# Mobile robot for veneer preparation

**Who and why**
- Dentists take 0.3 to 0.5 mm of enamel off teeth that will get veneers. By hand, the depth varies.
- Clinics want a robot arm that guides the handpiece. It comes on a wheeled cart, with a monitor and a tracking camera, and is shared between rooms.

**At the patient**
- Payload of 4.5 kg at the tool face, held at any angle.
- The tool face, pointing down, reaches 400 mm beyond the cart's widest side, at 850 to 1,150 mm above the floor. One side is enough.
- Repeats within 0.1 mm.
- The camera stands at least 1,400 mm above the floor, sees the mouth, and is out of the tool face's reach.

**Moving and standing**
- Passes a clear doorway of 900 mm; parks in a length of 1,750 mm; 320 kg at most.
- Only its wheels come within 25 mm of the floor while it rolls.
- One person makes it stand firm by foot, without power, with 400 N at most.
- Takes 1,000 N on the foot control, 400 N on the rear handle and 800 N on the front handle.

**Safety**
- The bur runs only while the surgeon's pedal is held, the cart stands firm and cooling water flows.
- The arm does not drop when power fails. Staff can then draw it out of the mouth by hand.

**Must fit**
- Mains 230 V through an IEC 60320 C14 inlet, 2,000 W at most.
- Tool face to ISO 9409-1-31.5-4-M5.
- Monitor: 410 × 292 × 62 mm, 4.8 kg, VESA 100.
- Tracking camera: 600 mm long, 100 mm across, 1.9 kg, four M4 threads at 88 × 30 mm.

**Surroundings**
- Indoors, with water spray and daily wiping with disinfectant.

**Making**
- 30 a year, by a small machine builder.
- No hardened moulds or dies. A few fitters assemble each machine from start to end.

The designer's answer:

## What the mouth asks of the arm

I make the cart 708 mm wide and put the arm's axis in its middle, with the shoulder 1,185 mm above the floor. At the lowest target the tool face is 354 + 400 = 754 mm out, and the wrist joint, 70 mm above it, is 265 mm below the shoulder. That asks for √(754² + 265²) = 799 mm from shoulder to wrist. Links of 400 and 450 mm give 850.

A sliding beam would also reach, but drawn right in, its 754 mm tail stands 400 mm out over the cart's other side. Two links fold over the cart.

The worst static case is the arm stretched level with full payload. With estimated link masses, the shoulder carries 9.81 × (8 × 0.2 + 8 × 0.4 + 6.5 × 0.73 + 1.5 × 0.87 + 4.5 × 0.92) = 147 N m.

## Standing firm on a clinic floor

Braked castors are the simple answer. But the front pair is only 300 mm apart, so a tread that sinks 0.1 × 300 / 1,185 = 0.025 mm already moves the shoulder by 0.1 mm. The cart must leave its wheels. Electric jacks would lift it, but they need power to free it again.

So a foot bar turns two rocker shafts, joined by a tie rod. Three cams push rigid feet down and lift the cart 2.5 mm. The rollers then pass the cams' crests, and the cart's weight holds the bar on two stop screws. The ramp drops about 27 mm per radian and the bar's lever is 248 mm, so 250 kg asks for 2,450 × 0.027 / 0.248 = 267 N. With friction and return springs I estimate 340 N.

Three feet always bear; a fourth could hang free. The price is a narrower base. With the centre of gravity estimated 590 mm from the rear, the triangle's edge is about 180 mm to the side. The stretched arm uses 147 / 2,450 = 60 mm of that. Against turning, friction gives about 2,450 × 0.5 × 0.39 = 478 N m, or 550 if the cart comes to 287 kg; the controller holds the turret to 150.

The cams are 10 mm wear plate, the plungers steel in cast-iron guides, and the rocker shafts 24 mm C45.

With its feet up, a cart on plain castors would roll off on any slope, so the rear pair has foot brakes. Once the cart has rolled forward, the wheels stand 45 mm behind their swivels. The rear pair then carries about 34% of the weight, and locked it holds 2,450 × 0.34 × 0.5 = 417 N. A ramp of 1 in 12 asks for 204. The pedals reach 122 mm from the swivel, inside the wheels' own 137, so they clear the frame as they swing round.

## Keeping the camera out of the arm's way

The arm stands at the front and the mast at the rear. The mast is cranked back by 298 mm, which puts the camera's face 1,022 mm from the arm's axis. A straight mast would leave 724 mm, inside the tool face's 920 mm sweep.

Upright, the mast's grip makes the machine 1,753 mm long, which is over the limit. A telescopic mast lowers the camera but saves no length. A mast that folds 45° forward leaves 1,609 mm, from the hub's cover to the front handle.

The mast is a bent aluminium box of 90 × 70 × 4 mm on two ball bearings. A 10 mm plunger pin, 100 mm from the hub, locks it upright. A pull of 300 N at the camera puts 300 × 721 / 100 = 2.2 kN on the pin, or 28 MPa in shear. A self-holding gas spring carries the mast through the fold. Folded, the mast's weight asks for an estimated 23 N m, and the spring's lever is 45.4 mm. 250 N of gas and a brake of 300 N would hold only 25 N m, and let the mast sink as gas is lost. With 300 and 400 N it holds 700 × 0.0454 = 32 N m, and still 25 with half its gas gone. Folding starts with about 140 N at the grip.

## Six joints without backlash

One arc minute of play at 920 mm is 0.27 mm, so ordinary planetary gears are out. All joints get strain wave reducers with crossed roller bearings.

- **Turret:** size 32, 80:1, 750 W. On a level floor it carries no weight, and it gives 150 N m.
- **Shoulder:** size 32, 100:1, 750 W. It needs 147 N m and is rated at 178. Its brake holds 5 × 100 = 500 N m.
- **Elbow:** size 25, 80:1, 400 W. It needs about 51 N m and is rated at 82.
- **Forearm roll:** size 17, 50:1, 200 W. It needs about 7 N m and is rated at 21.
- **Wrist bend and flange roll:** 100 W motors in the forearm, through belts and 50:1 reducers, rated at 7 and 3.5 N m. The full 4.5 kg must therefore have its centre within 56 mm of the flange, and 79 mm of its axis.

At the shoulder's peak of 433 N m, each of eight M8 screws on a 60 mm circle takes 433 / (0.030 × 8) = 1.8 kN, by friction.

## Links, frame and skins at thirty a year

Turret, upper arm, elbow housing and forearm are sand castings in A356, which need only patterns. They have walls of about 6 mm and machined seats. Sharp inside corners can tear as the metal shrinks, so a note on the drawings gives those left as cast a radius of 3 mm. The upper arm is an open trough, so it is moulded without a core, and a milled plate closes it. Bending stress there is only a few MPa; casting and stiffness set the wall. Wrist fork and wrist housing are milled from 6061, for their many bores.

The frame is welded from 40 × 2 mm steel tube and laser-cut plate, with 20 mm under the arm. Bearing seats in the foot linkage are bored after welding, so that distortion does not matter.

Large skins are 3 mm flame-retardant ABS, vacuum formed on simple forms. Smaller covers with pockets and sockets are printed in PA12. So is the baffle behind the front cover's air slots, which would otherwise let spray straight in to the mains parts. It hangs 20 mm behind them, and spray runs down it to the floor. Air leaves it at both sides and below, through 137 cm² against the slots' 101.

The front handle is solid 6063 bar, 35 mm high and 25 wide. Under 800 N each leg sees 400 × 574 = 230 N m, or 50 MPa. The rear handle's two 22 mm posts see about 41 MPa under 400 N. A person of 1,000 N on the foot bar bends it to about 25 MPa over its stop screws.

## Wires inside, hose outside

One harness per axis runs inside the arm. They pass the hollow joints in tubes of 21 mm bore, or 13 mm at the forearm roll. Bonding leads bridge each joint as far as the wrist's fork. The 22 mm handpiece hose would not fit beside them, so it loops outside, with a coupling at each end that lets go at 60 N. Bottle, pump and water tube hang outside the cart, away from the mains.

## When something stops

Brakes are spring-applied, and a battery supply carries the electronics. A selector and a button release one brake at a time. A released shoulder sinks, slowed by its shorted winding; how fast has to be worked out. Two relays in series feed the bur. They close only with the pedal held, feet locked, mast upright, water flowing and no stop latched.

Arm controller, transformer, battery supply, reducers, motors, brakes, encoders and castors are bought.

## Building and servicing it

Frame first, then feet, mast, electronics and covers. The arm is built, wired and filled with oil on a bench, then lowered on to two pins and held by four M12 screws. The deck splits across the arm's axis, so it comes off with the arm in place. Doors hold by magnets. The wrist leaves as one unit on four screws.

## Check against the brief

- **Payload:** met, with its centre within the limits above.
- **Reach:** met on the right, 454 mm at the lowest height. With the hose fitted, the turret is kept within 90° of that side, so the left is not counted on.
- **Repeat within 0.1 mm:** to be tested.
- **Camera:** height met, 1,574 mm; out of the tool face's reach, met with the mast upright. The view is to be tested: the farthest mouth position lies about 33° to the side and 28° down, and the head pans 25° and tilts 15°. The camera's field must cover the rest.
- **Doorway:** met, 708 mm. Rear castors that swing round reach about 850.
- **Parked length:** met, 1,609 mm, with the mast folded.
- **Mass:** the budget is 250 kg, but a sum of the pieces comes to about 287. Under 320, to be weighed.
- **Floor clearance:** met, 35 mm.
- **Foot force:** 340 N estimated at 250 kg, and about 390 at 287, close to the limit; to be tested. If it fails, the cams need a flatter ramp. No power needed.
- **Handle and foot loads:** met for strength in the bars: 50 MPa at most, where 6063-T6 yields at about 170. Screws and welds have yet to be worked out. Pressing 800 N down on the front handle uses 440 of about 515 N m against tipping. With the arm stretched forward, 440 + 147 = 587 N m would lift the rear foot and rock the cart on to its front castors. So a safety zone in the controller keeps elbow, wrist and tool face within 200 mm ahead of the turret's axis. The upper arm hangs about 210 mm to one side of that axis, and the elbow's housing about 70, so their centres can come 0.28 and 0.26 m ahead. There the arm adds at most 9.81 × (8 × 0.28 + 8 × 0.26 + 12.5 × 0.2) = 67 N m, which makes 507, close to the limit; to be tested. The zone doesn't act while a brake is released by hand. Then 587 N m would rock the cart, so the front feet must move at least (587 − 515) / (2,450 + 800) = 0.022 m forward.
- **Bur interlocks, power failure and release by hand:** circuits and brakes are provided; to be tested on the first machine.
- **Power:** with the arm controller at its full 1.5 kW, 1.5 + 0.4 = 1.9 kW would become 2.1 with about a tenth lost in transformer and battery supply. Its settings therefore cap it at 1.3 kW. That makes 1.7 kW, or 1.9 with the losses, to be measured. Charging the battery must fit in the last 0.1 kW.
- **Tool face, monitor, camera and inlet:** met, with four M5 on 31.5 mm, M4 at 100 × 100 and 88 × 30 mm, and a C14 inlet.
- **Spray and wiping:** missed at the rear. The arm has gaskets and seals, and the front slots their baffle, but the cart's rear air holes are open, so spray can reach the mains parts. They need baffles that drain outward. The fans stand right behind the lower holes, and a deep hood outside would take the toe's room at the foot bar, so shape and air flow have to be worked out. Spray and cooling are then to be tested. Wiping isn't shown: some disinfectants crack stressed ABS, so the skins must be tested with them.
- **30 a year without hard tools:** met.

Other weak spots: the castors' brake pedals stand out behind the cart only after it has rolled forward. Once it has been pulled back they lie under it, and it must be pushed forward a little before it can be braked. Castors with a brake in reach from both ends have to be found. The hose has no guide, and needs one on the upper arm's spare threads. Once the gas spring has lost about two thirds of its gas, the folded mast may sink the last few degrees to its stop, on someone's hand or head. To hold without gas, the spring's brake must exceed 23 / 0.0454 = 507 N.

Open points, not yet in the model that follows:

- **Holds up its release:** the baffles at the rear air holes, the front feet's new place, the castors' brakes, the hose guide and the mast's stronger brake.

design.py (build123d, millimetres) builds the pieces and their assembly, and ends with product, the parts list, where each made piece names the folder of its shop programs. Its other words: bodies: what moves as one, the first standing still; joins: how the copies of a body hold; joints: a tree, each at 0 in the pose drawn; stops: copies that meet at the end of a range; loops: pins that close a linkage; couples: gears, screws, belts and cables; followers: pushed along until they touch; springs: their two ends; cables: drawn only; order: each copy with the way it comes from, and how far; show: about six seconds of the product at work; yearly: how many are made in a year; spec: the ratings, loads, sizes and flows of such a product; drives: what moves each axis; tools: tool points with their payload. Part 1 of 6:

FILE: design.py
"""Mobile robot: a castor cart with a six-axis arm, a monitor and a tracking camera on a folding mast."""

import math
from bisect import bisect
from collections import namedtuple
from functools import cache
from itertools import accumulate

from build123d import *


X, Y, Z = Vector(1, 0, 0), Vector(0, 1, 0), Vector(0, 0, 1)
SIDES = (1, -1)
PITCH = {2.5: 0.45, 3: 0.5, 4: 0.7, 5: 0.8, 6: 1.0, 8: 1.25, 10: 1.5, 12: 1.75, 16: 2.0}
CLEARANCE = {2.5: 2.9, 3: 3.4, 4: 4.5, 5: 5.5, 6: 6.6, 8: 9, 10: 11, 12: 13.5, 16: 17.5}
CAP_HEAD = {3: 5.5, 4: 7, 5: 8.5, 6: 10, 8: 13, 10: 16, 12: 18}
NUT_FLATS = {3: 5.5, 4: 7, 5: 8}
LEAD_IN, SUNK_HEAD = 0.5, 2.24
PILOT_PLAY, SPIGOT_PLAY, DOWEL_PLAY, TIGHT = 0.04, 0.1, 0.05, 0.015

# Cart. The rear face, under the mast, is y = 0; the arm stands at the front.
CART_LENGTH, REAR_CORNER, FRONT_CORNER = 1075, 42, 180
COVER_WALL, SEAM, BOND_LINE = 3, 2, 0.2
WAIST, WAIST_Z, DECK_SEAM_Z, DECK_DRAFT = 212, 733, 826, 3
FLANK = [(20, 334), (90, 348), (170, 354), (240, 354), (320, 347), (420, 335), (500, 322), (575, 306), (615, 284), (660, 243), (700, 221), (745, WAIST), (DECK_SEAM_Z, WAIST)]  # z, half width
SKIRT_Z, ARCH_Z, ARCH_Y, SILL_Z, CREASE_Z = 42, 181, 256, 236, 591
SKIRT_INNER_X, POST_SEAM_Y, FRONT_SEAM_Y = 175, 150, 1020
DOOR_SEAMS = (POST_SEAM_Y, 585, 890)
NECK_Y, NECK_Z, NECK_TOP_Z = 572, 708, 934
DECK_REAR_Y, DECK_Z, DECK_TOP_Z, DECK_EDGE, DECK_RAMP = 45, 897, 956, 18, (545, 635)
WELL_X, WELL_Y = 138, 128
LID_Y, LID_SIZE, LID_HEIGHT, LID_POST_Y = 335, (270, 380), 5, 231
PANEL = [(203, 305, 6), (299, 305, 6), (268, 525, 6), (203, 525, 6)]
ROUND_SOCKETS = [(220, 500), (254, 500), (220, 453), (258, 453), (273, 386), (277, 324)]
SQUARE_SOCKETS = [(251, 415), (277, 355)]
INLET, EARTH_STUD, PANEL_EARTH = (226, 358), (213, 229), (220, 420)
SOCKET_HOLE, SQUARE_HOLE, INLET_HOLE = 20, (18, 16), (28, 82)
PEDAL_SLOT_X, PEDAL_SLOT_Z = (144, 173), (160, 308)
VENT_X, VENT_HOLE, VENT_PITCH = 64, 6, 8.5

# Frame
TUBE, TUBE_WALL, TUBE_CORNER, RAIL_X = 40, 2, 4, 120
BULKHEAD, REAR_BULKHEAD_Y, FRONT_BULKHEAD_Y = 5, 3, 1027
RAIL_Y, TOP_RAIL_Y = REAR_BULKHEAD_Y + BULKHEAD, 135
BASE_Z, FLOOR, PLATE, SHELF = 54, 8, 12, 4
BASE_TOP, LOW_RAIL_Z, MID_RAIL_Z, TOP_RAIL_Z = BASE_Z + FLOOR, 195, 516, 750
LOW_SHELF_Z, HIGH_SHELF_Z, TOP_PLATE_Z = (z + TUBE + SHELF for z in (LOW_RAIL_Z, MID_RAIL_Z, TOP_RAIL_Z))
ARM_PLATE, ARM_PLATE_Y = 20, 780
FAN, FAN_HOLES, FAN_Z = 120, 105, (332, 454)

# Castors and stabilising feet. The cart stands on its three feet, with its wheels just clear of the floor
WHEEL, CASTOR_WIDTH, CASTOR_TRAIL, CASTOR_TOP, CART_LIFT = 175, 96, 45, LOW_RAIL_Z - PLATE, 2.5
CASTORS = [(288, 82), (-288, 82), (150, 915), (-150, 915)]
FEET = [(0, 150), (295, 800), (-295, 800)]
ROCKER_Y, ROCKER_Z, ROCKER_D = (150, 800), 380, 24
CRANK, PEDAL_SWING, FOOT_STROKE, CAM_R, CAM, ROLLER = 175, 23, 38, 200, 10, (10, 30, 12, 17.5)
CAM_LAW = [(-8, 0.8), (3, -0.3), (13.5, 4.7), (25, 45)]  # degrees from the foot bar's lower stop, and the foot's rise: detent, lifting ramp, quick approach
TIE_ROD, TIE_PIN, SHOULDER_LENGTH, TIE_X, BRACKET_X = 8, 10, 10, 71, 90
PLUNGER_D, PAD_D, PAD_HEIGHT, PAD_ADJUST, PAD_NUT = 30, 76, 10, 3, 5
FOOT_BAR_X, FOOT_BAR_Y, FOOT_BAR_Z, FOOT_BAR_SECTION, FOOT_BAR_BEND = 158, -98, 236, (20, 30), 40

# Handles and monitor
TILLER_Y, TILLER_Z, TILLER_HALF, TILLER_BAR, TILLER_POST_X = -186, 578, 243, 30, 100
HANDLE_X, HANDLE_SECTION, HANDLE_BEND = 227, (35, 25), 75
HANDLE_PATH = [(650, 920), (815, 920), (1030, 670), (1350, 670)]  # y, z
HANDLE_BOLTS_Y, HANDLE_SPACER = (664, 776), (136, 20, 40)  # the spacer's length, height and reach
MONITOR_Y, MONITOR_Z, MONITOR_SIZE, VESA = 1290, 882, (410, 292, 62), 100
MONITOR_POST_Z, MONITOR_POST_D, MONITOR_PLATE = 715, 50, 6

# Stop buttons and brake release: one stop beside the screen, and a row on the left waist
SCREEN_STOP, BUTTON_HOLE, BUTTON_DEPTH = (-230, 840), 22.5, 45
CONTROLS_Y, CONTROLS_Z = {"stop": 310, "reset": 360, "selector": 410, "release": 460}, 765

# Mast and camera
HUB_Y, HUB_Z, HUB_R, HUB_COVER_Y, HUB_COVER_X, MAST_FOLD = -141, 853, 105, -175, 76, 45
MAST_PATH, MAST_SECTION, MAST_WALL, MAST_BEND = [(10, 875), (10, 1018), (-288, 1256), (-288, 1520)], (90, 70, 18), 4, 150
MAST_FOOT, CHEEK_X, CHEEK, MAST_STOP, MAST_STOP_PIN = 56, 31, 10, 50, 12
MAST_OVERRUN = 0.5  # degrees past upright to the stop, so that the lock alone sets the mast
SPRING_LUG, SPRING_ANCHOR = (-31, 833), (-45, 590)  # y, z
LOCK_RADIUS, LOCK_THREAD, LOCK_PIN, LOCK_STROKE, LOCK_BUSH = 100, 16, 10, 10, (15, 12)  # on the left of the hub
LATCH_X, LATCH_Z, LATCH_SIZE, STRAP_Y, STRAP = 104, (753, 927), (46, 26), -150, 8
CROSS_BAR, GUARD_RAIL = (-124, 970), (99, -148, 1048)
CAMERA_Y, CAMERA_Z, CAMERA_LENGTH, CAMERA_D, CAMERA_HOLES = -114, 1574, 600, 100, 44
PAN_Y, PAN_Z, TILT_Z, PAN_SWING, TILT_SWING, AIM_STOP, AIM_PIN, FRICTION_DISC = -214, 1552, 1586, 25, 15, 18, 6, 2

# Arm: a frame for each link, with x along the link and y along its pitch axis
ARM_Y, ARM_FOOT_Z, SHOULDER_HEIGHT, UPPER_ARM, FOREARM, SIDE_OFFSET, FLANGE_DISTANCE = 958, 810, 375, 400, 450, 20, 70
SHOULDER_ANGLE, ELBOW_ANGLE, WRIST_ANGLE = 43, 66, 63
TURRET_FRAME = Pos(0, ARM_Y, ARM_FOOT_Z + SHOULDER_HEIGHT)
UPPER_ARM_FRAME = TURRET_FRAME * Rot(0, SHOULDER_ANGLE - 90, 0)
ELBOW_FRAME = UPPER_ARM_FRAME * Pos(UPPER_ARM, 0, 0) * Rot(0, ELBOW_ANGLE, 0)
FOREARM_FRAME = ELBOW_FRAME * Pos(0, SIDE_OFFSET, 0)
FORK_FRAME = FOREARM_FRAME * Pos(FOREARM, 0, 0)
WRIST_FRAME = FORK_FRAME * Rot(0, WRIST_ANGLE, 0)
CAST_WALL, LINK_GAP, RIM, SPIGOT_LENGTH, OUTPUT_PILOT = 6, 1.5, 12, 10.5, 3
TURRET_R, BARREL_R, TURRET_FOOT, BARREL_END, MITRE_ANGLE, MITRE_Y = 100, 98, -220, 168, 52, -20
SHOULDER_R, ELBOW_R, UPPER_ARM_FACE, UPPER_ARM_RIM, ARM_COVER = 100, 88, BARREL_END + LINK_GAP, 242, 16
ELBOW_ROWS = [(-48, 74, 114), (-10, 83, 120), (45, 86, 114), (105, 87, 95), (BARREL_END, 88, 89)]  # y, radius, tail
NOSE_R, NOSE_END = 65, 123.5
FOREARM_ROWS = [(NOSE_END + LINK_GAP, 65, 65, 2), (175, 66, 65, 2), (230, 65, 62, 2.6), (290, 64, 58, 3.6), (350, 64, 56, 5)]  # x, half width, half height, fullness
FORK_ROOT, CROTCH, CHEEK_R, FORK_GAP, FORK_WIDTH, WRIST_WIDTH = -100, -87, 60, 55, 92, 128
WRIST_R, WRIST_NOSE, BELT_Y, PULLEY_D, BELT_WIDTH, WRIST_MOTORS = 44, 54, 51, 22.2, 6, (-150, -204)
HOSE_D, HOSE_CLAMP, HOSE_PAD_Z, HOSE_OUTLET, TUBE_CLIP_Y = 22, (300, 0, 90), 66, (-112, 1012), 19.6

# Joint drives of the four main axes. Each is built about z, with its output face at z = 0.
Drive = namedtuple("Drive", "size length flange flange_t body circle bolts bolt bolt_length output out_circle out_bolts out_bolt out_length floor "
                            "housing stator stator_bore stator_length rotor_length shaft land rotor_seat shaft_bore tube bearing brake seal wall dowel")
LARGE = Drive(32, 58, 138, 12, 113, 125, 12, 6, 30, 80, 60, 8, 8, 30, 16, 99, 85, 54, 42, 28, 30, 28, 35, 25, 23, (30, 42, 7, 33.8), 20, (145, 165), 14, 6)
MEDIUM = Drive(25, 48, 107, 10, 86, 96, 10, 5, 30, 62, 46, 8, 6, 25, 12, 84, 70, 44, 34, 22, 30, 28, 35, 25, 23, (30, 42, 7, 33.8), 20, (145, 165), 12, 5)
SMALL = Drive(17, 38, 79, 8, 62, 71, 8, 4, 25, 44, 32, 6, 5, 20, 10, 62, 50, 33, 30, 20, 20, 18, 24, 16, 15, (20, 32, 7, 23.8), 16, (100, 116), 10, 4)
HOUSING_FLANGE, END_SHIELD, STATOR_START, GENERATOR_LENGTH, SHAFT_FLAT, SEAL_WIDTH = 8, 9, 16, 14, 0.6, 8
WEB_FRONT, BEARING_FRONT, OIL_SEAL, O_RING, HUB_DEPTH, SHAFT_NOSE, LEAD_NOTCH = 3, 8, 4, 2, 20, -14, 7
ENCODER_D, ENCODER_HEAD, ENCODER_CIRCLE, ENCODER_STANDOFF, ENCODER_RING, ENCODER_GAP, ENCODER_SOCKET = 58, 3, 51, 8, 6, 1, 4
OIL_PORT, OIL_PORT_DEPTH, OIL_HOLE, SEAL_LEAD_IN, EARTH_THREAD = 6, 16, 5, 1, 4


def at(point, way=Z, along=None):
    """A place whose z points along the way."""
    way = Vector(way)
    return Location(Plane(tuple(point), x_dir=along or (X if abs(way.X) < 0.9 else Y), z_dir=way))


def circle_of(count, diameter, z=0.0, start=0.0, down=False):
    """Places on a bolt circle about z."""
    return [Rot(0, 0, start + 360 * k / count) * Pos(diameter / 2, 0, z) * Rot(180 * down, 0, 0) for k in range(count)]


def on(frame, places):
    return [frame * place for place in places]


def sunk(places, depth):
    return [place * Pos(0, 0, -depth) for place in places]


def from_below(places):
    return [place * Rot(180, 0, 0) for place in places]


def outline(corners):
    """A face in XY with these corners; a third number rounds its corner."""
    points, edges = [Vector(c[0], c[1]) for c in corners], []
    stops = []
    for k, corner in enumerate(corners):
        here, radius = points[k], corner[2] if len(corner) > 2 else 0
        back, ahead = (points[k - 1] - here).normalized(), (points[(k + 1) % len(points)] - here).normalized()
        half = math.radians(back.get_angle(ahead)) / 2
        stops.append([here + back * (radius / math.tan(half)), here + (back + ahead).normalized() * (radius / math.sin(half) - radius), here + ahead * (radius / math.tan(half))] if radius else [here])
    for stop, following in zip(stops, stops[1:] + stops[:1]):
        edges += [Edge.make_three_point_arc(*stop)] if len(stop) == 3 else []
        edges += [Edge.make_line(stop[-1], following[0])] if (stop[-1] - following[0]).length > 1e-4 else []
    return Face(Wire(edges))


def both_sides(half):
    """An outline from its right half."""
    return [*half, *((-c[0], *c[1:]) for c in reversed(half) if c[0])]


def oblong(x0, y0, x1, y1, radius=0):
    return [(x0, y0, radius), (x1, y0, radius), (x1, y1, radius), (x0, y1, radius)]


def prism(corners, plane, start, end, mode=Mode.ADD):
    """Feature: an outline on a plane, extruded from one offset to another."""
    face = outline(corners) if isinstance(corners, list) else corners
    extrude(plane.offset(start) * face, end - start, dir=plane.z_dir, mode=mode)


def turned(profile, mode=Mode.ADD, place=Location()):
    """Feature: a profile of radius and height, revolved about the place's z."""
    add(place * Solid.revolve(Plane.XZ * outline(profile), 360, Axis.Z), mode=mode)


def sleeve(outer, inner, start, end, mode=Mode.ADD, place=Location()):
    """Feature: a cylinder or ring about the place's z."""
    turned(oblong(inner / 2, start, outer / 2, end), mode, place)


def holes(places, diameter, depth, above=0.0):
    """Feature: holes that go down each place's z."""
    add([place * Solid.make_cylinder(diameter / 2, depth + above, Plane.XY.offset(-depth)) for place in places], mode=Mode.SUBTRACT)


def tapped(places, size, depth):
    """Feature: blind threads, drilled three pitches deeper."""
    holes(places, size, depth)
    holes(places, {8: 6.8, 12: 10.2}.get(size, size - PITCH[size]), depth + 3 * PITCH[size])


def reamed(places, diameter, depth):
    """Feature: blind dowel holes, drilled 1 deeper than the reamer goes."""
    holes(places, diameter, depth)
    holes(places, round(diameter - 0.2, 1), depth + 1)


def bosses(places, diameter, height):
    """Feature: round bosses under each place."""
    add([place * Solid.make_cylinder(diameter / 2, height, Plane.XY.offset(-height)) for place in places])


def arc_slot(radius, start, swing, width):
    """A face: the track of a stop pin about the origin."""
    with BuildSketch(mode=Mode.PRIVATE) as slot:
        SlotArc(Edge.make_circle(radius, start_angle=min(start, start + swing), end_angle=max(start, start + swing)), width)
    return slot.face()


def flow(rows, x):
    """The values between rows, on curves that never overshoot them."""
    k = min(max(bisect([r[0] for r in rows], x) - 1, 0), len(rows) - 2)
    step = rows[k + 1][0] - rows[k][0]
    t, out = (x - rows[k][0]) / step, []
    for i in range(1, len(rows[0])):
        rates = [(b[i] - a[i]) / (b[0] - a[0]) for a, b in zip(rows, rows[1:])]
        p, q = [rates[0], *(2 * a * b / (a + b) if a * b > 0 else 0 for a, b in zip(rates, rates[1:])), rates[-1]][k:k + 2]
        out.append((1 + 2 * t) * (1 - t) ** 2 * rows[k][i] + t * (1 - t) ** 2 * step * p + t * t * (3 - 2 * t) * rows[k + 1][i] + t * t * (t - 1) * step * q)
    return out


def steps(start, end, count):
    return [start + (end - start) * k / count for k in range(count + 1)]


def lofted(faces):
    return Solid.make_loft([face.outer_wire() for face in faces])


def swept(path, radius, section):
    """A solid: a section, drawn at the start of a path of straights and bends, swept along it."""
    points, edges = [Vector(p) for p in path], []
    start = points[0]
    for a, here, b in zip(points, points[1:], points[2:]):
        back, ahead = (a - here).normalized(), (b - here).normalized()
        half = math.radians(back.get_angle(ahead)) / 2
        tangent = radius / math.tan(half)
        edges += [Edge.make_line(start, here + back * tangent),
                  Edge.make_three_point_arc(here + back * tangent, here + (back + ahead).normalized() * (radius / math.sin(half) - radius), start := here + ahead * tangent)]
    return Solid.sweep(section, Wire([*edges, Edge.make_line(start, points[-1])]))


FRONT = Plane((0, 0, 0), x_dir=X, z_dir=-Y)  # outlines in x and z; offsets run toward -y
SIDE = Plane.YZ  # outlines in y and z; offsets run toward +x


# ---------------------------------------------------------------- covers of the cart

def deck_lean(z):
    return max(z - DECK_SEAM_Z, 0) * math.tan(math.radians(DECK_DRAFT))


def half_width(z):
    return flow(FLANK, min(z, DECK_SEAM_Z))[0] - deck_lean(z)


@cache
def hull(inset=0.0):
    """The cart's outer body, or the room so far inside it."""
    sections = []
    for z in steps(FLANK[0][0], 960, 47):
        side = half_width(z) - inset * math.hypot(1, (half_width(z + 2) - half_width(z - 2)) / 4)
        front, nose = CART_LENGTH - inset - deck_lean(z), FRONT_CORNER - inset - deck_lean(z)
        sections.append(Pos(0, 0, z) * outline(both_sides([(side, inset, REAR_CORNER - inset), (side, front, nose)])))
    return lofted(sections)


GAP = SEAM / 2
DOOR_CORNER = 70
SKIRT = [(-10, ARCH_Z), (ARCH_Y, ARCH_Z, 45), (ARCH_Y, SKIRT_Z), (FRONT_SEAM_Y - GAP, SKIRT_Z, 25), (FRONT_SEAM_Y - GAP, SILL_Z - SEAM),
         (POST_SEAM_Y - GAP, SILL_Z - SEAM, DOOR_CORNER + 3), (POST_SEAM_Y - GAP, WAIST_Z - GAP), (-10, WAIST_Z - GAP)]
REAR_DOOR = [(DOOR_SEAMS[0] + GAP, SILL_Z + SEAM, DOOR_CORNER), (DOOR_SEAMS[1] - GAP, SILL_Z + SEAM), (DOOR_SEAMS[1] - GAP, CREASE_Z - 0.5), (DOOR_SEAMS[0] + GAP, CREASE_Z - 0.5)]
FRONT_DOOR = oblong(DOOR_SEAMS[1] + GAP, SILL_Z + SEAM, DOOR_SEAMS[2] - GAP, CREASE_Z - 0.5)
SIDE_SHELL = [(POST_SEAM_Y + GAP, CREASE_Z + 0.5), (DOOR_SEAMS[2] + GAP, CREASE_Z + 0.5, 3.5), (DOOR_SEAMS[2] + GAP, SILL_Z + SEAM), (FRONT_SEAM_Y - GAP, SILL_Z + SEAM),
              (FRONT_SEAM_Y - GAP, NECK_Z - GAP), (NECK_Y - GAP, NECK_Z - GAP, 7), (NECK_Y - GAP, WAIST_Z - GAP), (POST_SEAM_Y + GAP, WAIST_Z - GAP)]
STRIP_TOE, STRIP_TIP, NECK_TIP = 626, 638, 650
NAME_STRIP = [(POST_SEAM_Y, WAIST_Z + GAP), (STRIP_TOE, WAIST_Z + GAP, 55), (STRIP_TIP, DECK_SEAM_Z - GAP), (POST_SEAM_Y - 14, DECK_SEAM_Z - GAP)]
SPACER_Y = sum(HANDLE_BOLTS_Y) / 2
NOTCH_Y, NOTCH_Z = SPACER_Y + HANDLE_SPACER[0] / 2 + SEAM, HANDLE_PATH[0][1] - HANDLE_SPACER[1] / 2 - SEAM  # for the handle's spacer, behind the handle
NECK = [(FRONT_SEAM_Y - GAP, NECK_Z + GAP), (FRONT_SEAM_Y - GAP, NECK_TOP_Z - GAP), (NOTCH_Y, NECK_TOP_Z - GAP, 2), (NOTCH_Y, NOTCH_Z, 4.5), (NECK_TIP - SEAM, NOTCH_Z, 2),
        (STRIP_TOE + SEAM, WAIST_Z - GAP, 57), (NECK_Y + GAP, WAIST_Z - GAP), (NECK_Y + GAP, NECK_Z + GAP, 5)]
SKIRT_SCREWS = [at((s * 184, 0, z), -Y) for s in SIDES for z in (206, 348, 640)]
HANDLE_BOLTS = [at((s * (HANDLE_X - HANDLE_SECTION[1] / 2), y, HANDLE_PATH[0][1]), X * -s) for s in SIDES for y in HANDLE_BOLTS_Y]


def flank_piece(corners, inner_x=100):
    """Feature: the part of the right flank's skin that lies inside an outline."""
    prism(corners, SIDE, inner_x, 400)
    add(hull(), mode=Mode.INTERSECT)
    add(hull(COVER_WALL), mode=Mode.SUBTRACT)


@cache
def plain_skirt():
    with BuildPart() as skirt:
        flank_piece(SKIRT, SKIRT_INNER_X)
        holes(SKIRT_SCREWS[:3], CLEARANCE[5], 5, 1)
    return skirt.part


def make_right_skirt():
    with BuildPart() as skirt:
        add(plain_skirt())
        prism(PANEL, FRONT, -6, 1, Mode.SUBTRACT)
        holes([at((EARTH_STUD[0], 0, EARTH_STUD[1]), -Y)], 20, 5, 1)
    return skirt.part


def mirrored(piece, plane=Plane.YZ):
    with BuildPart() as other_hand:
        add(piece)
        mirror(about=plane, mode=Mode.REPLACE)
    return other_hand.part


def make_left_skirt():
    return mirrored(plain_skirt())


@cache
def make_right_rear_door():
    with BuildPart() as door:
        flank_piece(REAR_DOOR)
    return door.part


def make_left_rear_door():
    return mirrored(make_right_rear_door())


@cache
def make_front_door():
    """The same on both sides, since the flank is straight there."""
    with BuildPart() as door:
        flank_piece(FRONT_DOOR)
    return door.part


@cache
def make_right_side_shell():
    with BuildPart() as shell:
        flank_piece(SIDE_SHELL)
    return shell.part


def make_left_side_shell():
    return mirrored(make_right_side_shell())


@cache
def make_right_neck_cover():
    with BuildPart() as cover:
        flank_piece(NECK)
    return cover.part


def make_left_neck_cover():
    return mirrored(make_right_neck_cover())


def make_name_strip():
    with BuildPart() as strip:
        prism(NAME_STRIP, Plane.XY, 0, COVER_WALL)
    return strip.part


def make_control_strip():
    """The left side's strip, with the holes for the buttons."""
    with BuildPart() as strip:
        prism(NAME_STRIP, Plane.XY, 0, COVER_WALL)
        holes([Pos(y, CONTROLS_Z, COVER_WALL) for y in CONTROLS_Y.values()], BUTTON_HOLE, COVER_WALL)
    return strip.part


CONTROL_BRACKET, CONTROL_SPAN, CONTROL_FLANGE_X, CONTROL_FOOT_Z = 3, (288, 482), -172, 744
CONTROL_SCREWS = [Pos(-186, y, TOP_PLATE_Z + CONTROL_BRACKET) for y in (300, 385, 470)]


def make_control_bracket():
    """A steel angle on the top plate. The buttons clamp the strip to it, so that a blow on the stop goes into the frame."""
    face, thick = COVER_WALL - WAIST, CONTROL_BRACKET
    with BuildPart() as bracket:
        prism([(face, CONTROL_FOOT_Z), (face + thick, CONTROL_FOOT_Z), (face + thick, TOP_PLATE_Z, thick), (CONTROL_FLANGE_X, TOP_PLATE_Z), (CONTROL_FLANGE_X, TOP_PLATE_Z + thick), (face, TOP_PLATE_Z + thick, 2 * thick)],
              FRONT, -CONTROL_SPAN[1], -CONTROL_SPAN[0])
        holes([at((face, y, CONTROLS_Z), -X) for y in CONTROLS_Y.values()], BUTTON_HOLE, thick)
        holes(CONTROL_SCREWS, CLEARANCE[4], thick)
    return bracket.part


FRONT_SCREWS = [at((s * x, CART_LENGTH, z), Y) for s in SIDES for x, z in ((80, 260), (80, 490), (52, 630), (22, 744))]
AIR_INLETS = [oblong(-VENT_X, z - 4, VENT_X, z + 4, 4) for z in steps(300, 444, 9)]


def make_front_cover():
    with BuildPart() as cover:
        prism(oblong(FRONT_SEAM_Y + GAP, SKIRT_Z, CART_LENGTH + 10, NECK_TOP_Z - GAP), SIDE, -400, 400)
        add(hull(), mode=Mode.INTERSECT)
        add(hull(COVER_WALL), mode=Mode.SUBTRACT)
        holes(FRONT_SCREWS, CLEARANCE[5], 5, 1)
        for slot in AIR_INLETS:
            prism(slot, FRONT, -CART_LENGTH - 1, -CART_LENGTH + 10, Mode.SUBTRACT)
        holes([at((0, CART_LENGTH, MONITOR_POST_Z), Y)], MONITOR_POST_D + 2, 5, 1)
    return cover.part


def make_front_baffle():
    """Bonded behind the air slots by its upper flange. Spray runs down it to the floor; two of the cover's standoffs pass through it."""
    face, sheet, gap, roof, foot = CART_LENGTH - COVER_WALL - BOND_LINE, 2, 20, 458, 225
    with BuildPart() as baffle:
        prism([(face, roof), (face, roof + 17), (face - sheet, roof + 17), (face - sheet, roof + sheet), (face - gap - sheet, roof + sheet), (face - gap - sheet, foot), (face - gap, foot), (face - gap, roof)], SIDE, -110, 110)
        holes([FRONT_SCREWS[0], FRONT_SCREWS[4]], 12, 30)
    return baffle.part


DECK_SCREWS = [at((s * 80, y, DECK_Z)) for s in SIDES for y in (250, 420)]
LID_POST = at((0, LID_POST_Y, DECK_Z + LID_HEIGHT))
DECK_HEM = [(0, DECK_SEAM_Z + GAP), (STRIP_TIP - GAP, DECK_SEAM_Z + GAP), (NECK_TIP - GAP, NECK_TOP_Z + GAP, 3.5), (CART_LENGTH + 10, NECK_TOP_Z + GAP), (CART_LENGTH + 10, 1000), (0, 1000)]
BASE_D, DECK_HOLE, GLAND_HOLE = 176, 180, 25.5


@cache
def deck_body(inset=0.0):
    """The deck rises from the mast's well to the arm."""
    with BuildPart() as deck:
        side, rear = WAIST - inset, DECK_REAR_Y + inset
        plan = both_sides([(WELL_X - 14 + inset, WELL_Y + inset, 30 + inset), (WELL_X + inset, rear, 26 - inset), (side, rear, REAR_CORNER - inset), (side, CART_LENGTH - inset, FRONT_CORNER - inset)])
        extrude(Plane.XY.offset(DECK_SEAM_Z) * outline(plan), DECK_TOP_Z - DECK_SEAM_Z + 5, dir=Z, taper=DECK_DRAFT)
        prism([(0, DECK_SEAM_Z - 5), (1100, DECK_SEAM_Z - 5), (1100, DECK_TOP_Z - inset), (DECK_RAMP[1] + 0.3 * inset, DECK_TOP_Z - inset, 120 - inset), (DECK_RAMP[0] + 0.3 * inset, DECK_Z - inset, 60 + inset), (0, DECK_Z - inset)],
              SIDE, -300, 300, Mode.INTERSECT)
        crown = deck.faces().filter_by(lambda f: f.normal_at().Z > 0.8)
        fillet([e for e in deck.edges() if sum(e in f.edges() for f in crown) == 1], DECK_EDGE - inset)
    return deck.part


def deck_piece(start, end):
    """Feature: the deck's skin between two values of y."""
    add(deck_body())
    prism(DECK_HEM, SIDE, -300, 300, Mode.INTERSECT)
    prism(oblong(-300, start, 300, end), Plane.XY, 0, 1000, Mode.INTERSECT)
    add(deck_body(COVER_WALL), mode=Mode.SUBTRACT)
    holes([at((0, ARM_Y, DECK_TOP_Z))], DECK_HOLE, 10, 1)


def make_deck_cover():
    """It ends in a seam across the arm's axis, so it slides back and lifts off with the arm in place."""
    with BuildPart() as cover:
        deck_piece(0, ARM_Y - GAP)
        holes([*DECK_SCREWS, *sunk([LID_POST], LID_HEIGHT)], CLEARANCE[5], 5)
    return cover.part


def make_deck_nose():
    """The deck ahead of the seam; its screws lie under the deck cover."""
    with BuildPart() as nose:
        deck_piece(ARM_Y + GAP, CART_LENGTH)
        holes([at((*HOSE_OUTLET, DECK_TOP_Z))], GLAND_HOLE, 10, 1)
    return nose.part


NOSE_STANDOFF, NOSE_TONGUE = 125, 8
NOSE_LUGS = [Pos(s * 140, ARM_Y, ARM_FOOT_Z + NOSE_STANDOFF) for s in SIDES]
NOSE_HOLES = [Pos(0, y, NOSE_TONGUE) for y in (-46, -18)]
NOSE_SCREWS = [lug * hole for lug in NOSE_LUGS for hole in NOSE_HOLES]


def make_nose_lug():
    top = DECK_TOP_Z - COVER_WALL - BOND_LINE / 2 - ARM_FOOT_Z - NOSE_STANDOFF
    with BuildPart() as lug:
        prism([(-55, 0), (26, 0), (26, top), (GAP + 1, top), (-8, NOSE_TONGUE), (-55, NOSE_TONGUE)], SIDE, -14, 14)
        holes(NOSE_HOLES, CLEARANCE[5], NOSE_TONGUE)
    return lug.part


def make_deck_lid():
    """It lies over the deck's screws."""
    with BuildPart() as lid:
        prism(oblong(-LID_SIZE[0] / 2, -LID_SIZE[1] / 2, LID_SIZE[0] / 2, LID_SIZE[1] / 2, 125), Plane.XY, 0, LID_HEIGHT)
        holes([at((p.position.X, p.position.Y - LID_Y, 0), -Z) for p in DECK_SCREWS], 14, 3.2)
        holes([at((0, LID_POST_Y - LID_Y, LID_HEIGHT))], CLEARANCE[5], LID_HEIGHT)
    return lid.part


POST_BASE = 7


def make_post_base():
    with BuildPart() as base:
        turned([(CLEARANCE[4] / 2, 0), (32, 0), (33, 1), (33, POST_BASE - 2), (31, POST_BASE), (CLEARANCE[4] / 2, POST_BASE)])
    return base.part


def make_lid_post():
    """A stud in its foot screws the lid down."""
    with BuildPart() as post:
        turned([(0, 0), (5.5, 0), (6, 0.5), (6, 20), (14, 25), (14, 27), (13, 28), (0, 28)])
        tapped([at((0, 0, 0), -Z)], 4, 10)
    return post.part


def make_trim_ring():
    """A half, one on each side of the deck's seam."""
    with BuildPart() as ring:
        top = ARM_FOOT_Z + SHOULDER_HEIGHT + TURRET_FOOT - LINK_GAP - DECK_TOP_Z
        turned([(BASE_D / 2 + 0.5, -COVER_WALL), ((DECK_HOLE - BOND_LINE) / 2, -COVER_WALL), ((DECK_HOLE - BOND_LINE) / 2, 0), (TURRET_R + 6, 0), (TURRET_R + 6, 1.5), (TURRET_R + 1, top - 2), (TURRET_R + 1, top), (BASE_D / 2 + 0.5, top)])
        split(bisect_by=FRONT.offset(GAP), keep=Keep.TOP)
    return ring.part


COLLAR_FOOT, FINGER_RECESS = 6, (86, 10, 802)  # under the deck's edge: half width, depth and floor
COLLAR_SCREWS = [at((s * x, y, TOP_PLATE_Z + COLLAR_FOOT)) for s in SIDES for x, y in ((60, 185), (180, 146))]


@cache
def make_right_collar():
    """The rear corner of the waist, with half of the mast's well."""
    def plan(inset):
        return [(0.5 - inset, WELL_Y + inset), (WELL_X - 14 + inset, WELL_Y + inset, 30 + inset), (WELL_X + inset, DECK_REAR_Y + inset, 26 - inset),
                (WAIST - inset, DECK_REAR_Y + inset, REAR_CORNER - inset), (WAIST - inset, 200), (0.5 - inset, 200)]
    with BuildPart() as collar:
        prism(plan(0), Plane.XY, WAIST_Z + GAP, DECK_SEAM_Z - GAP)
        prism([(50, 1), (WAIST, 1, REAR_CORNER), (WAIST, 100), (130, 100), (130, WELL_Y + 1), (50, WELL_Y + 1)], Plane.XY, WAIST_Z + GAP, WAIST_Z + 19)
        prism([(53, 4), (WAIST - 3, 4, REAR_CORNER - 3), (WAIST - 3, 140), (53, 140)], Plane.XY, WAIST_Z, WAIST_Z + 16, Mode.SUBTRACT)
        prism(plan(COVER_WALL), Plane.XY, WAIST_Z, DECK_SEAM_Z, Mode.SUBTRACT)
        prism([(NAME_STRIP[0][0] - GAP, WAIST_Z), (250, WAIST_Z), (250, DECK_SEAM_Z), (NAME_STRIP[3][0] - GAP, DECK_SEAM_Z)], SIDE, 0, 300, Mode.SUBTRACT)
        prism([(40, WELL_Y + 1), (150, WELL_Y + 1), (150, 110), (WAIST - 1, 110), (WAIST - 1, 132), (WAIST - 8, 132), (WAIST - 8, 158), (100, 158), (76, 196), (40, 196)], Plane.XY, TOP_PLATE_Z, TOP_PLATE_Z + COLLAR_FOOT)
        holes(COLLAR_SCREWS[:2], CLEARANCE[4], COLLAR_FOOT)
        wide, deep, floor = FINGER_RECESS
        prism(oblong(0.5, WELL_Y + 1, wide + COVER_WALL, WELL_Y + deep + COVER_WALL), Plane.XY, floor - COVER_WALL, DECK_SEAM_Z - GAP)
        prism(oblong(-20, floor, wide, DECK_SEAM_Z + 20, 8), FRONT, -WELL_Y - deep, 1 - WELL_Y, Mode.SUBTRACT)
    return collar.part


def make_left_collar():
    return mirrored(make_right_collar())


# Lugs carry the formed covers. They go on the frame first, and each skin is bonded to them in place, with shims in its seams
LUG_WIDTH, MAGNET_D, MAGNET_HEIGHT, PLASTIC_PILOT = 44, 20, 5, 3.2
SKIRT_LUGS, SKIRT_LUG_X = [Pos(0, y, 0) * Rot(0, 0, turn) for turn in (0, 180) for y in (400, 680)], 312
DOOR_LUGS = [[Pos(0, y, 0) * Rot(0, 0, turn) for turn in (0, 180) for y in ys] for ys in ((260, 540, 630, 858), (220, 540, 630, 745))]
DOOR_LUG_X, SHELF_EDGE, CORNER_X = (316, 272), (332, 287), FLANK[3][1] - FRONT_CORNER
CORNER_LUGS = [Pos(s * CORNER_X, CART_LENGTH - FRONT_CORNER, 0) * Rot(0, 0, 90 - s * 81) * Pos(-CORNER_X, 0, 0) for s in SIDES]
SHELL_LUGS, SHELL_LUG_X = [Pos(0, y, 0) * Rot(0, 0, turn) for turn in (0, 180) for y in (260, 520, 735)], 186
WAIST_LUGS = [Pos(0, y, z) * Rot(0, 0, turn) for turn in (0, 180) for y, z in ((215, TOP_PLATE_Z), (580, TOP_PLATE_Z), (690, TOP_PLATE_Z), (850, ARM_FOOT_Z))]
WAIST_LUG_X, LUG_HEIGHT = 186, 14


def lug_on_flank(corners, place=Pos(0, CART_LENGTH / 2, 0)):
    """Feature: a block whose outer face follows the inside of the flank."""
    prism(corners, FRONT, -LUG_WIDTH / 2, LUG_WIDTH / 2)
    add(place.inverse() * hull(COVER_WALL + BOND_LINE), mode=Mode.INTERSECT)


def make_skirt_lug():
    floor = BASE_TOP
    with BuildPart() as lug:
        lug_on_flank([(SKIRT_LUG_X - 8, floor), (360, floor), (360, floor + 50), (336, floor + 50), (SKIRT_LUG_X + 10, floor + LUG_HEIGHT), (SKIRT_LUG_X - 8, floor + LUG_HEIGHT)])
        holes([at((SKIRT_LUG_X, 0, floor + LUG_HEIGHT))], CLEARANCE[5], LUG_HEIGHT)
    return lug.part


def door_lug(x, shelf, *place, edge=None):
    """Its magnet holds the door on a steel shelf, and its lip stops the door at the shelf's edge. A lifter in the gap above the sill draws a door off."""
    with BuildPart() as lug:
        lug_on_flank([(x - 14, shelf), (360, shelf), (360, shelf + 28), (x + 20, shelf + 28), (x + 6, shelf + 10), (x - 14, shelf + 10)], *place)
        if edge:
            prism(oblong(edge + 0.3, shelf - SHELF, edge + 10, shelf), FRONT, -LUG_WIDTH / 2, LUG_WIDTH / 2)
        holes([at((x, 0, shelf), -Z)], MAGNET_D + 0.2, MAGNET_HEIGHT)
    return lug.part


def make_lower_door_lug():
    return door_lug(DOOR_LUG_X[0], LOW_SHELF_Z, edge=SHELF_EDGE[0])


def make_corner_lug():
    return door_lug(DOOR_LUG_X[0], LOW_SHELF_Z, CORNER_LUGS[0])


def make_upper_door_lug():
    return door_lug(DOOR_LUG_X[1], HIGH_SHELF_Z, edge=SHELF_EDGE[1])


def make_shell_lug():
    top = TOP_PLATE_Z - SHELF
    with BuildPart() as lug:
        lug_on_flank([(SHELL_LUG_X - 9, top), (SHELL_LUG_X - 9, top - 22), (198, 685), (240, 685), (240, WAIST_Z - 4), (204, WAIST_Z - 4), (SHELL_LUG_X + 9, top)])
        holes([at((SHELL_LUG_X, 0, top))], PLASTIC_PILOT, LUG_HEIGHT)
    return lug.part


def make_waist_lug():
    face = WAIST - COVER_WALL - BOND_LINE
    with BuildPart() as lug:
        prism(oblong(WAIST_LUG_X - 9, 0, face, LUG_HEIGHT), FRONT, -LUG_WIDTH / 2, LUG_WIDTH / 2)
        holes([at((WAIST_LUG_X, 0, LUG_HEIGHT))], CLEARANCE[4], LUG_HEIGHT)
    return lug.part


REAR_COVER_Y, SHROUD_Z, CHANNEL_X = -6, 409, 76
REAR_COVER_SCREWS = [at((s * 116, REAR_COVER_Y, 184), -Y) for s in SIDES]
INNER_SCREWS = [at((s * x, RAIL_Y, z), Y) for x, z in ((160, 385), (156, 490), (156, 700)) for s in SIDES]
LOW_PLATE_SCREWS = [at((s * x, 0, z), -Y) for s in SIDES for x, z in ((149, 131), (100, 68))]


def vent_field(y, z0, z1):
    rows = round((z1 - z0) / (0.87 * VENT_PITCH))
    across = round(2 * VENT_X / VENT_PITCH)
    return [at((-VENT_X + (i + k % 2 / 2) * VENT_PITCH, y, z0 + k * 0.87 * VENT_PITCH), -Y) for k in range(rows + 1) for i in range(across + 1 - k % 2)]


def make_rear_cover():
    with BuildPart() as cover:
        prism(both_sides([(PEDAL_SLOT_X[0], 155), (PEDAL_SLOT_X[0], PEDAL_SLOT_Z[1]), (PEDAL_SLOT_X[1], PEDAL_SLOT_Z[1]), (PEDAL_SLOT_X[1], SHROUD_Z - 0.5)]), FRONT, -REAR_BULKHEAD_Y, -REAR_COVER_Y)
        prism(oblong(-CHANNEL_X, 254, CHANNEL_X, 450, 22), FRONT, 0, 10, Mode.SUBTRACT)
        holes(vent_field(0, 278, 398), VENT_HOLE, 3)
        holes(REAR_COVER_SCREWS, CLEARANCE[5], 9)
        holes(sunk(INNER_SCREWS[:2], BULKHEAD), 5, 7)
    return cover.part


SHROUD_ROWS = [(SHROUD_Z, 173, -7), (450, 173, -66), (495, 173, -124), (540, 173, -152), (600, 173, -163), (WAIST_Z - GAP, 173, -170)]  # z, half width, rear


def shroud_body(inset):
    sections = []
    for z in steps(SHROUD_Z + 5 * inset, WAIST_Z - GAP + inset, 12):
        side, rear = flow(SHROUD_ROWS, z - 1.2 * inset * (z < 540))
        belly = flow([(SHROUD_Z, 96), (520, 146), (WAIST_Z + 5, 152)], z)[0]
        depth = REAR_BULKHEAD_Y - rear - inset
        sections.append(Pos(0, 0, z) * outline(both_sides([(belly - inset, rear + inset, 42 - inset), (side - inset, REAR_BULKHEAD_Y - 0.22 * depth + 0.6 * inset), (side - inset, REAR_BULKHEAD_Y + inset)])))
    return lofted(sections)


def channel(inset):
    return [(inset, SHROUD_Z - 10), (inset, SHROUD_Z + 1.5 * inset), (-125 + inset, 521 + inset / 2, 12), (-125 + inset, 750), (-200, 750), (-200, SHROUD_Z - 10)]


def make_hub_shroud():
    """The belly under the mast's hub, with the upper vent in its channel."""
    with BuildPart() as room:
        add(shroud_body(COVER_WALL))
        prism(channel(2.9), SIDE, -CHANNEL_X - COVER_WALL, CHANNEL_X + COVER_WALL, Mode.SUBTRACT)
        prism(oblong(148, 478, 180, 502), FRONT, -10, 14, Mode.SUBTRACT)
        prism(oblong(-180, 478, -148, 502), FRONT, -10, 14, Mode.SUBTRACT)
        prism(oblong(148, 688, 180, 712), FRONT, -10, 14, Mode.SUBTRACT)
        prism(oblong(-180, 688, -148, 712), FRONT, -10, 14, Mode.SUBTRACT)
    with BuildPart() as shroud:
        add(shroud_body(0))
        prism(channel(0), SIDE, -CHANNEL_X, CHANNEL_X, Mode.SUBTRACT)
        add(room.part, mode=Mode.SUBTRACT)
        holes(vent_field(-125, 532, 584), VENT_HOLE, 4, 1)
        holes([at((s * TILLER_POST_X, -120, TILLER_Z), Y) for s in SIDES], 24, 60)
        holes(sunk(INNER_SCREWS[2:], BULKHEAD), PLASTIC_PILOT, 13)
    return shroud.part


TOWER_X, TOWER_DISC = HUB_COVER_X + 2, (-160, 966)  # y and z of the round recess in its inner face
TOWER_ROWS = [(WAIST_Z + GAP, 168, -171, -38), (830, 165, -179, -68), (915, 160, -187, -92), (965, 154, -190, -106), (984, 146, -184, -113), (992, 130, -170, -126)]  # z, outer x, rear, front
RAIL_SCREWS = [at((s * (GUARD_RAIL[0] - 12), GUARD_RAIL[1], 977), X * -s) for s in SIDES]
LATCHES = [at((s * LATCH_X, STRAP_Y - COVER_WALL, z), -Y) for s in SIDES for z in LATCH_Z]


def tower_body(inset):
    sections = []
    for z in [*steps(TOWER_ROWS[0][0] - inset, 965, 16), *([] if inset else [976, 984, 989, 992])]:
        outer, rear, front = flow(TOWER_ROWS, z)
        inner = TOWER_X + inset + max(z - 976, 0) ** 2 / 32
        sections.append(Pos(0, 0, z) * outline([(inner, rear + inset, 8 - inset), (outer - inset - 6, rear + inset, min(32, 0.4 * (front - rear)) - inset), (outer - inset, front - inset, 16 - inset), (inner, front - inset, 8 - inset)]))
    return lofted(sections)


@cache
def make_right_tower():
    """It covers one side of the hub; its latches screw it to the straps."""
    half_x, half_z = LATCH_SIZE[0] / 2 + 0.5, LATCH_SIZE[1] / 2 + 0.5
    with BuildPart() as tower:
        add(tower_body(0))
        prism([(TOWER_X + 4, -70), (163, -70), (172, -1), (TOWER_X + 4, -1)], Plane.XY, WAIST_Z + GAP, WAIST_Z + 19)
        prism([(TOWER_X + 7, -75), (159, -75), (168, -4), (TOWER_X + 7, -4)], Plane.XY, WAIST_Z, WAIST_Z + 16, Mode.SUBTRACT)
        add(tower_body(COVER_WALL), mode=Mode.SUBTRACT)
        for z in LATCH_Z:
            prism(oblong(TOWER_X + 1, z - half_z - 3, LATCH_X + half_x + 3, z + half_z + 3), FRONT, -STRAP_Y, -flow(TOWER_ROWS, z)[1] - 4)
            prism(oblong(TOWER_X - 5, z - half_z, LATCH_X + half_x, z + half_z), FRONT, -STRAP_Y + COVER_WALL, 200, Mode.SUBTRACT)
            prism(oblong(TOWER_X - 5, z - 12.5, LATCH_X + 20, z + 12.5), FRONT, -STRAP_Y - STRAP - 0.5, -STRAP_Y, Mode.SUBTRACT)
        holes(LATCHES[:2], CLEARANCE[5], COVER_WALL)
        bosses([at((TOWER_X - 0.5, CROSS_BAR[0] - 6, CROSS_BAR[1] - 2), -X)], 40, 16)
        holes([at((TOWER_X - 0.5, *CROSS_BAR), -X)], 16.4, 12.5)
        holes([at((TOWER_X, *TOWER_DISC), -X)], 40, 1, 1)
        holes([at((GUARD_RAIL[0], GUARD_RAIL[1], 992))], 8.3, 22, 2)
        holes(RAIL_SCREWS[:1], 7.6, 0, 12)
        holes(RAIL_SCREWS[:1], CLEARANCE[4], 18)
    return tower.part


def make_left_tower():
    return mirrored(make_right_tower())


def make_latch():
    with BuildPart() as latch:
        prism(oblong(-LATCH_SIZE[0] / 2, -LATCH_SIZE[1] / 2, LATCH_SIZE[0] / 2, LATCH_SIZE[1] / 2, 3), Plane.XY, 0, 16)
        prism(oblong(-30, -4, 30, 4), Plane.XY, 13, 16, Mode.SUBTRACT)
        holes([at((0, 0, 16))], 9.5, 10)
        holes([at((0, 0, 16))], CLEARANCE[5], 16)
    return latch.part


HUB_COVER_SCREWS = [at((s * 60, STRAP_Y + STRAP, z), Y) for s in SIDES for z in LATCH_Z]


def make_hub_cover():
    """A shield between the towers, with the hub's round boss."""
    def drum(inset):
        with BuildPart() as boss:
            turned([(0, inset - 35), (HUB_R - inset, inset - 35, 14 - inset), (HUB_R - inset, 35 - inset, 14 - inset), (0, 35 - inset)], place=at((0, HUB_Y, HUB_Z), X))
        return boss.part
    with BuildPart() as cover:
        prism([(HUB_COVER_Y, 680), (HUB_COVER_Y, 951, 22), (-146, 951), (-146, 948), (HUB_COVER_Y + 3, 948, 19), (HUB_COVER_Y + 3, 680)], SIDE, -HUB_COVER_X, HUB_COVER_X)
        prism(both_sides([(0, 684, 40), (HUB_COVER_X, 728, 20), (HUB_COVER_X, 960)]), FRONT, 100, 200, Mode.INTERSECT)
        add(drum(0) & Solid.make_box(100, 100, 300, Plane((-50, HUB_COVER_Y - 98, 700))))
        add(drum(COVER_WALL), mode=Mode.SUBTRACT)
        bosses(sunk(HUB_COVER_SCREWS, STRAP), 12, STRAP_Y - HUB_COVER_Y - 2)
        holes(sunk(HUB_COVER_SCREWS, STRAP), PLASTIC_PILOT, 14)
    return cover.part


def make_cross_bar():
    with BuildPart() as bar:
        half = TOWER_X - 0.7
        turned([(0, -half - 12), (7.5, -half - 12), (8, -half - 11.5), (8, -half), (16, -half), (16, half), (8, half), (8, half + 11.5), (7.5, half + 12), (0, half + 12)])
    return bar.part


RAIL_PATH, RAIL_BEND = [(s * GUARD_RAIL[0], GUARD_RAIL[1], z) for s, z in ((1, 970), (1, GUARD_RAIL[2]), (-1, GUARD_RAIL[2]), (-1, 970))], 14

def make_guard_rail():
    with BuildPart() as rail:
        add(swept(RAIL_PATH, RAIL_BEND, at(RAIL_PATH[0]) * Face(Wire.make_circle(4))))
        holes(sunk(RAIL_SCREWS, 8), 4, 8, 1)
    return rail.part


def make_low_plate():
    with BuildPart() as plate:
        prism(both_sides([(128, 38, 14), (188, 152, 10)]), Plane.XY, 0, COVER_WALL)
        holes([at((p.position.X, p.position.Z, COVER_WALL)) for p in LOW_PLATE_SCREWS], CLEARANCE[5], COVER_WALL)
    return plate.part


def make_connector_panel():
    """It is bonded behind the skirt's window."""
    with BuildPart() as panel:
        prism(Face(outline(PANEL).outer_wire().offset_2d(6)), Plane.XY, 0, COVER_WALL)
        holes([at((x, z, COVER_WALL)) for x, z in ROUND_SOCKETS], SOCKET_HOLE + 0.4, COVER_WALL)
        holes([at((*PANEL_EARTH, COVER_WALL))], 4, COVER_WALL)  # for its earth stud
        for (x, z), (wide, high) in [*((p, SQUARE_HOLE) for p in SQUARE_SOCKETS), (INLET, INLET_HOLE)]:
            prism(oblong(x - wide / 2, z - high / 2, x + wide / 2, z + high / 2), Plane.XY, 0, COVER_WALL, Mode.SUBTRACT)
    return panel.part


# ---------------------------------------------------------------- handles

TILLER_THICKNESS, TILLER_EDGE = 30, 6
TILLER = both_sides([(TILLER_HALF, -TILLER_BAR / 2, 12), (TILLER_HALF, TILLER_BAR / 2, 12), (86, TILLER_BAR / 2, 26), (0, 196, 30)])
TILLER_WINDOW = both_sides([(62, TILLER_BAR / 2, 9), (0, 150, 10)])


def make_rear_handle():
    """A bar with a forked stem, in one piece."""
    with BuildPart() as handle:
        prism(TILLER, Plane.XY, 0, TILLER_THICKNESS)
        prism(TILLER_WINDOW, Plane.XY, 0, TILLER_THICKNESS, Mode.SUBTRACT)
        fillet(handle.edges().group_by(Axis.Z)[0] + handle.edges().group_by(Axis.Z)[-1], TILLER_EDGE)
        tapped([at((s * TILLER_POST_X, 0, 0), -Z) for s in SIDES], 10, 17)
    return handle.part


def make_handle_post():
    length = REAR_BULKHEAD_Y - TILLER_Y
    with BuildPart() as post:
        turned([(0, 0), (8.5, 0), (11, 2.5), (11, length - LEAD_IN), (11 - LEAD_IN, length), (0, length)])
        tapped([at((0, 0, 0), -Z), at((0, 0, length))], 10, 24)
    return post.part


HANDLE_THREAD = 15
HANDLE_LINE = [(HANDLE_X, y, z) for y, z in HANDLE_PATH] + [(-HANDLE_X, y, z) for y, z in HANDLE_PATH[::-1]]


def make_front_handle():
    high, wide = HANDLE_SECTION
    with BuildPart() as handle:
        add(swept(HANDLE_LINE, HANDLE_BEND, at(HANDLE_LINE[0], Y) * outline(oblong(-wide / 2, -high / 2, wide / 2, high / 2, 6))))
        tapped(HANDLE_BOLTS, 10, HANDLE_THREAD)
    return handle.part


HANDLE_BRACKET_X, HANDLE_BRACKET = HANDLE_X - HANDLE_SECTION[1] / 2 - HANDLE_SPACER[2], 8


def make_handle_spacer():
    """One block under both screws of a side."""
    long, high, reach = HANDLE_SPACER
    with BuildPart() as spacer:
        prism(oblong(-long / 2, -high / 2, long / 2, high / 2), Plane.XY, 0, reach)
        holes([Pos(y - SPACER_Y, 0, reach) for y in HANDLE_BOLTS_Y], CLEARANCE[10], reach)
    return spacer.part


FOOT_BAR_LINE = [(s * FOOT_BAR_X, y, 0) for s, y in ((1, ROCKER_Y[0] + 30), (1, FOOT_BAR_Y), (-1, FOOT_BAR_Y), (-1, ROCKER_Y[0] + 30))]

FOOT_BAR_BOLTS = [at((s * (FOOT_BAR_X + FOOT_BAR_SECTION[0] / 2), ROCKER_Y[0] + y, 0), X * s) for s in SIDES for y in (-35, 15)]
FOOT_BAR_PINS, CROSS_PIN = [at((s * (FOOT_BAR_X + FOOT_BAR_SECTION[0] / 2), ROCKER_Y[0] - 10, 0), X * s) for s in SIDES], 6


def make_foot_bar():
    wide, high = FOOT_BAR_SECTION
    with BuildPart() as bar:
        add(swept(FOOT_BAR_LINE, FOOT_BAR_BEND, at(FOOT_BAR_LINE[0], Y) * outline(oblong(-wide / 2, -high / 2, wide / 2, high / 2, 4))))
        holes(FOOT_BAR_BOLTS, 8, wide)
        holes(FOOT_BAR_PINS, CROSS_PIN, wide)
    return bar.part


# ---------------------------------------------------------------- mast and camera head

MAST_TOP_Y, MAST_TOP_Z = MAST_PATH[-1]
PLUG_HALF = MAST_SECTION[1] / 2 - MAST_WALL - 0.15
MAST_FOOT_SCREWS = [at((x, MAST_PATH[0][0] + s * MAST_SECTION[1] / 2, MAST_PATH[0][1] + z), Y * s) for s in SIDES for x in (-18, 18) for z in (12, 43)]
MAST_HEAD_SCREWS = [at((x, MAST_TOP_Y + MAST_SECTION[1] / 2, MAST_TOP_Z - z), Y) for x in (-14, 14) for z in (12, 35)]
MAST_SCREWS = MAST_FOOT_SCREWS + MAST_HEAD_SCREWS
GRIP_SCREWS = [at((0, MAST_TOP_Y - MAST_SECTION[1] / 2, z), -Y) for z in (1537, 1352)]
HEAD_BLOCK_TOP, INSERT_D, CAMERA_LEAD_X = PAN_Z - FRICTION_DISC, 7, -32


def mast_section(inset=0.0):
    wide, deep, corner = MAST_SECTION
    return outline(oblong(inset - wide / 2, inset - deep / 2, wide / 2 - inset, deep / 2 - inset, corner - inset))


def make_mast():
    line = [(0, y, z) for y, z in MAST_PATH]
    with BuildPart() as mast:
        add(swept(line, MAST_BEND, Pos(line[0]) * (mast_section() - mast_section(MAST_WALL))))
        holes(MAST_SCREWS, CLEARANCE[6], MAST_WALL)
        holes(GRIP_SCREWS[1:], INSERT_D, MAST_WALL)
    return mast.part


PLATE_ON_SIDE = Location(SIDE)  # a flat piece drawn in y and z
MAST_BEARING = (12, 28, 8, 17.1)
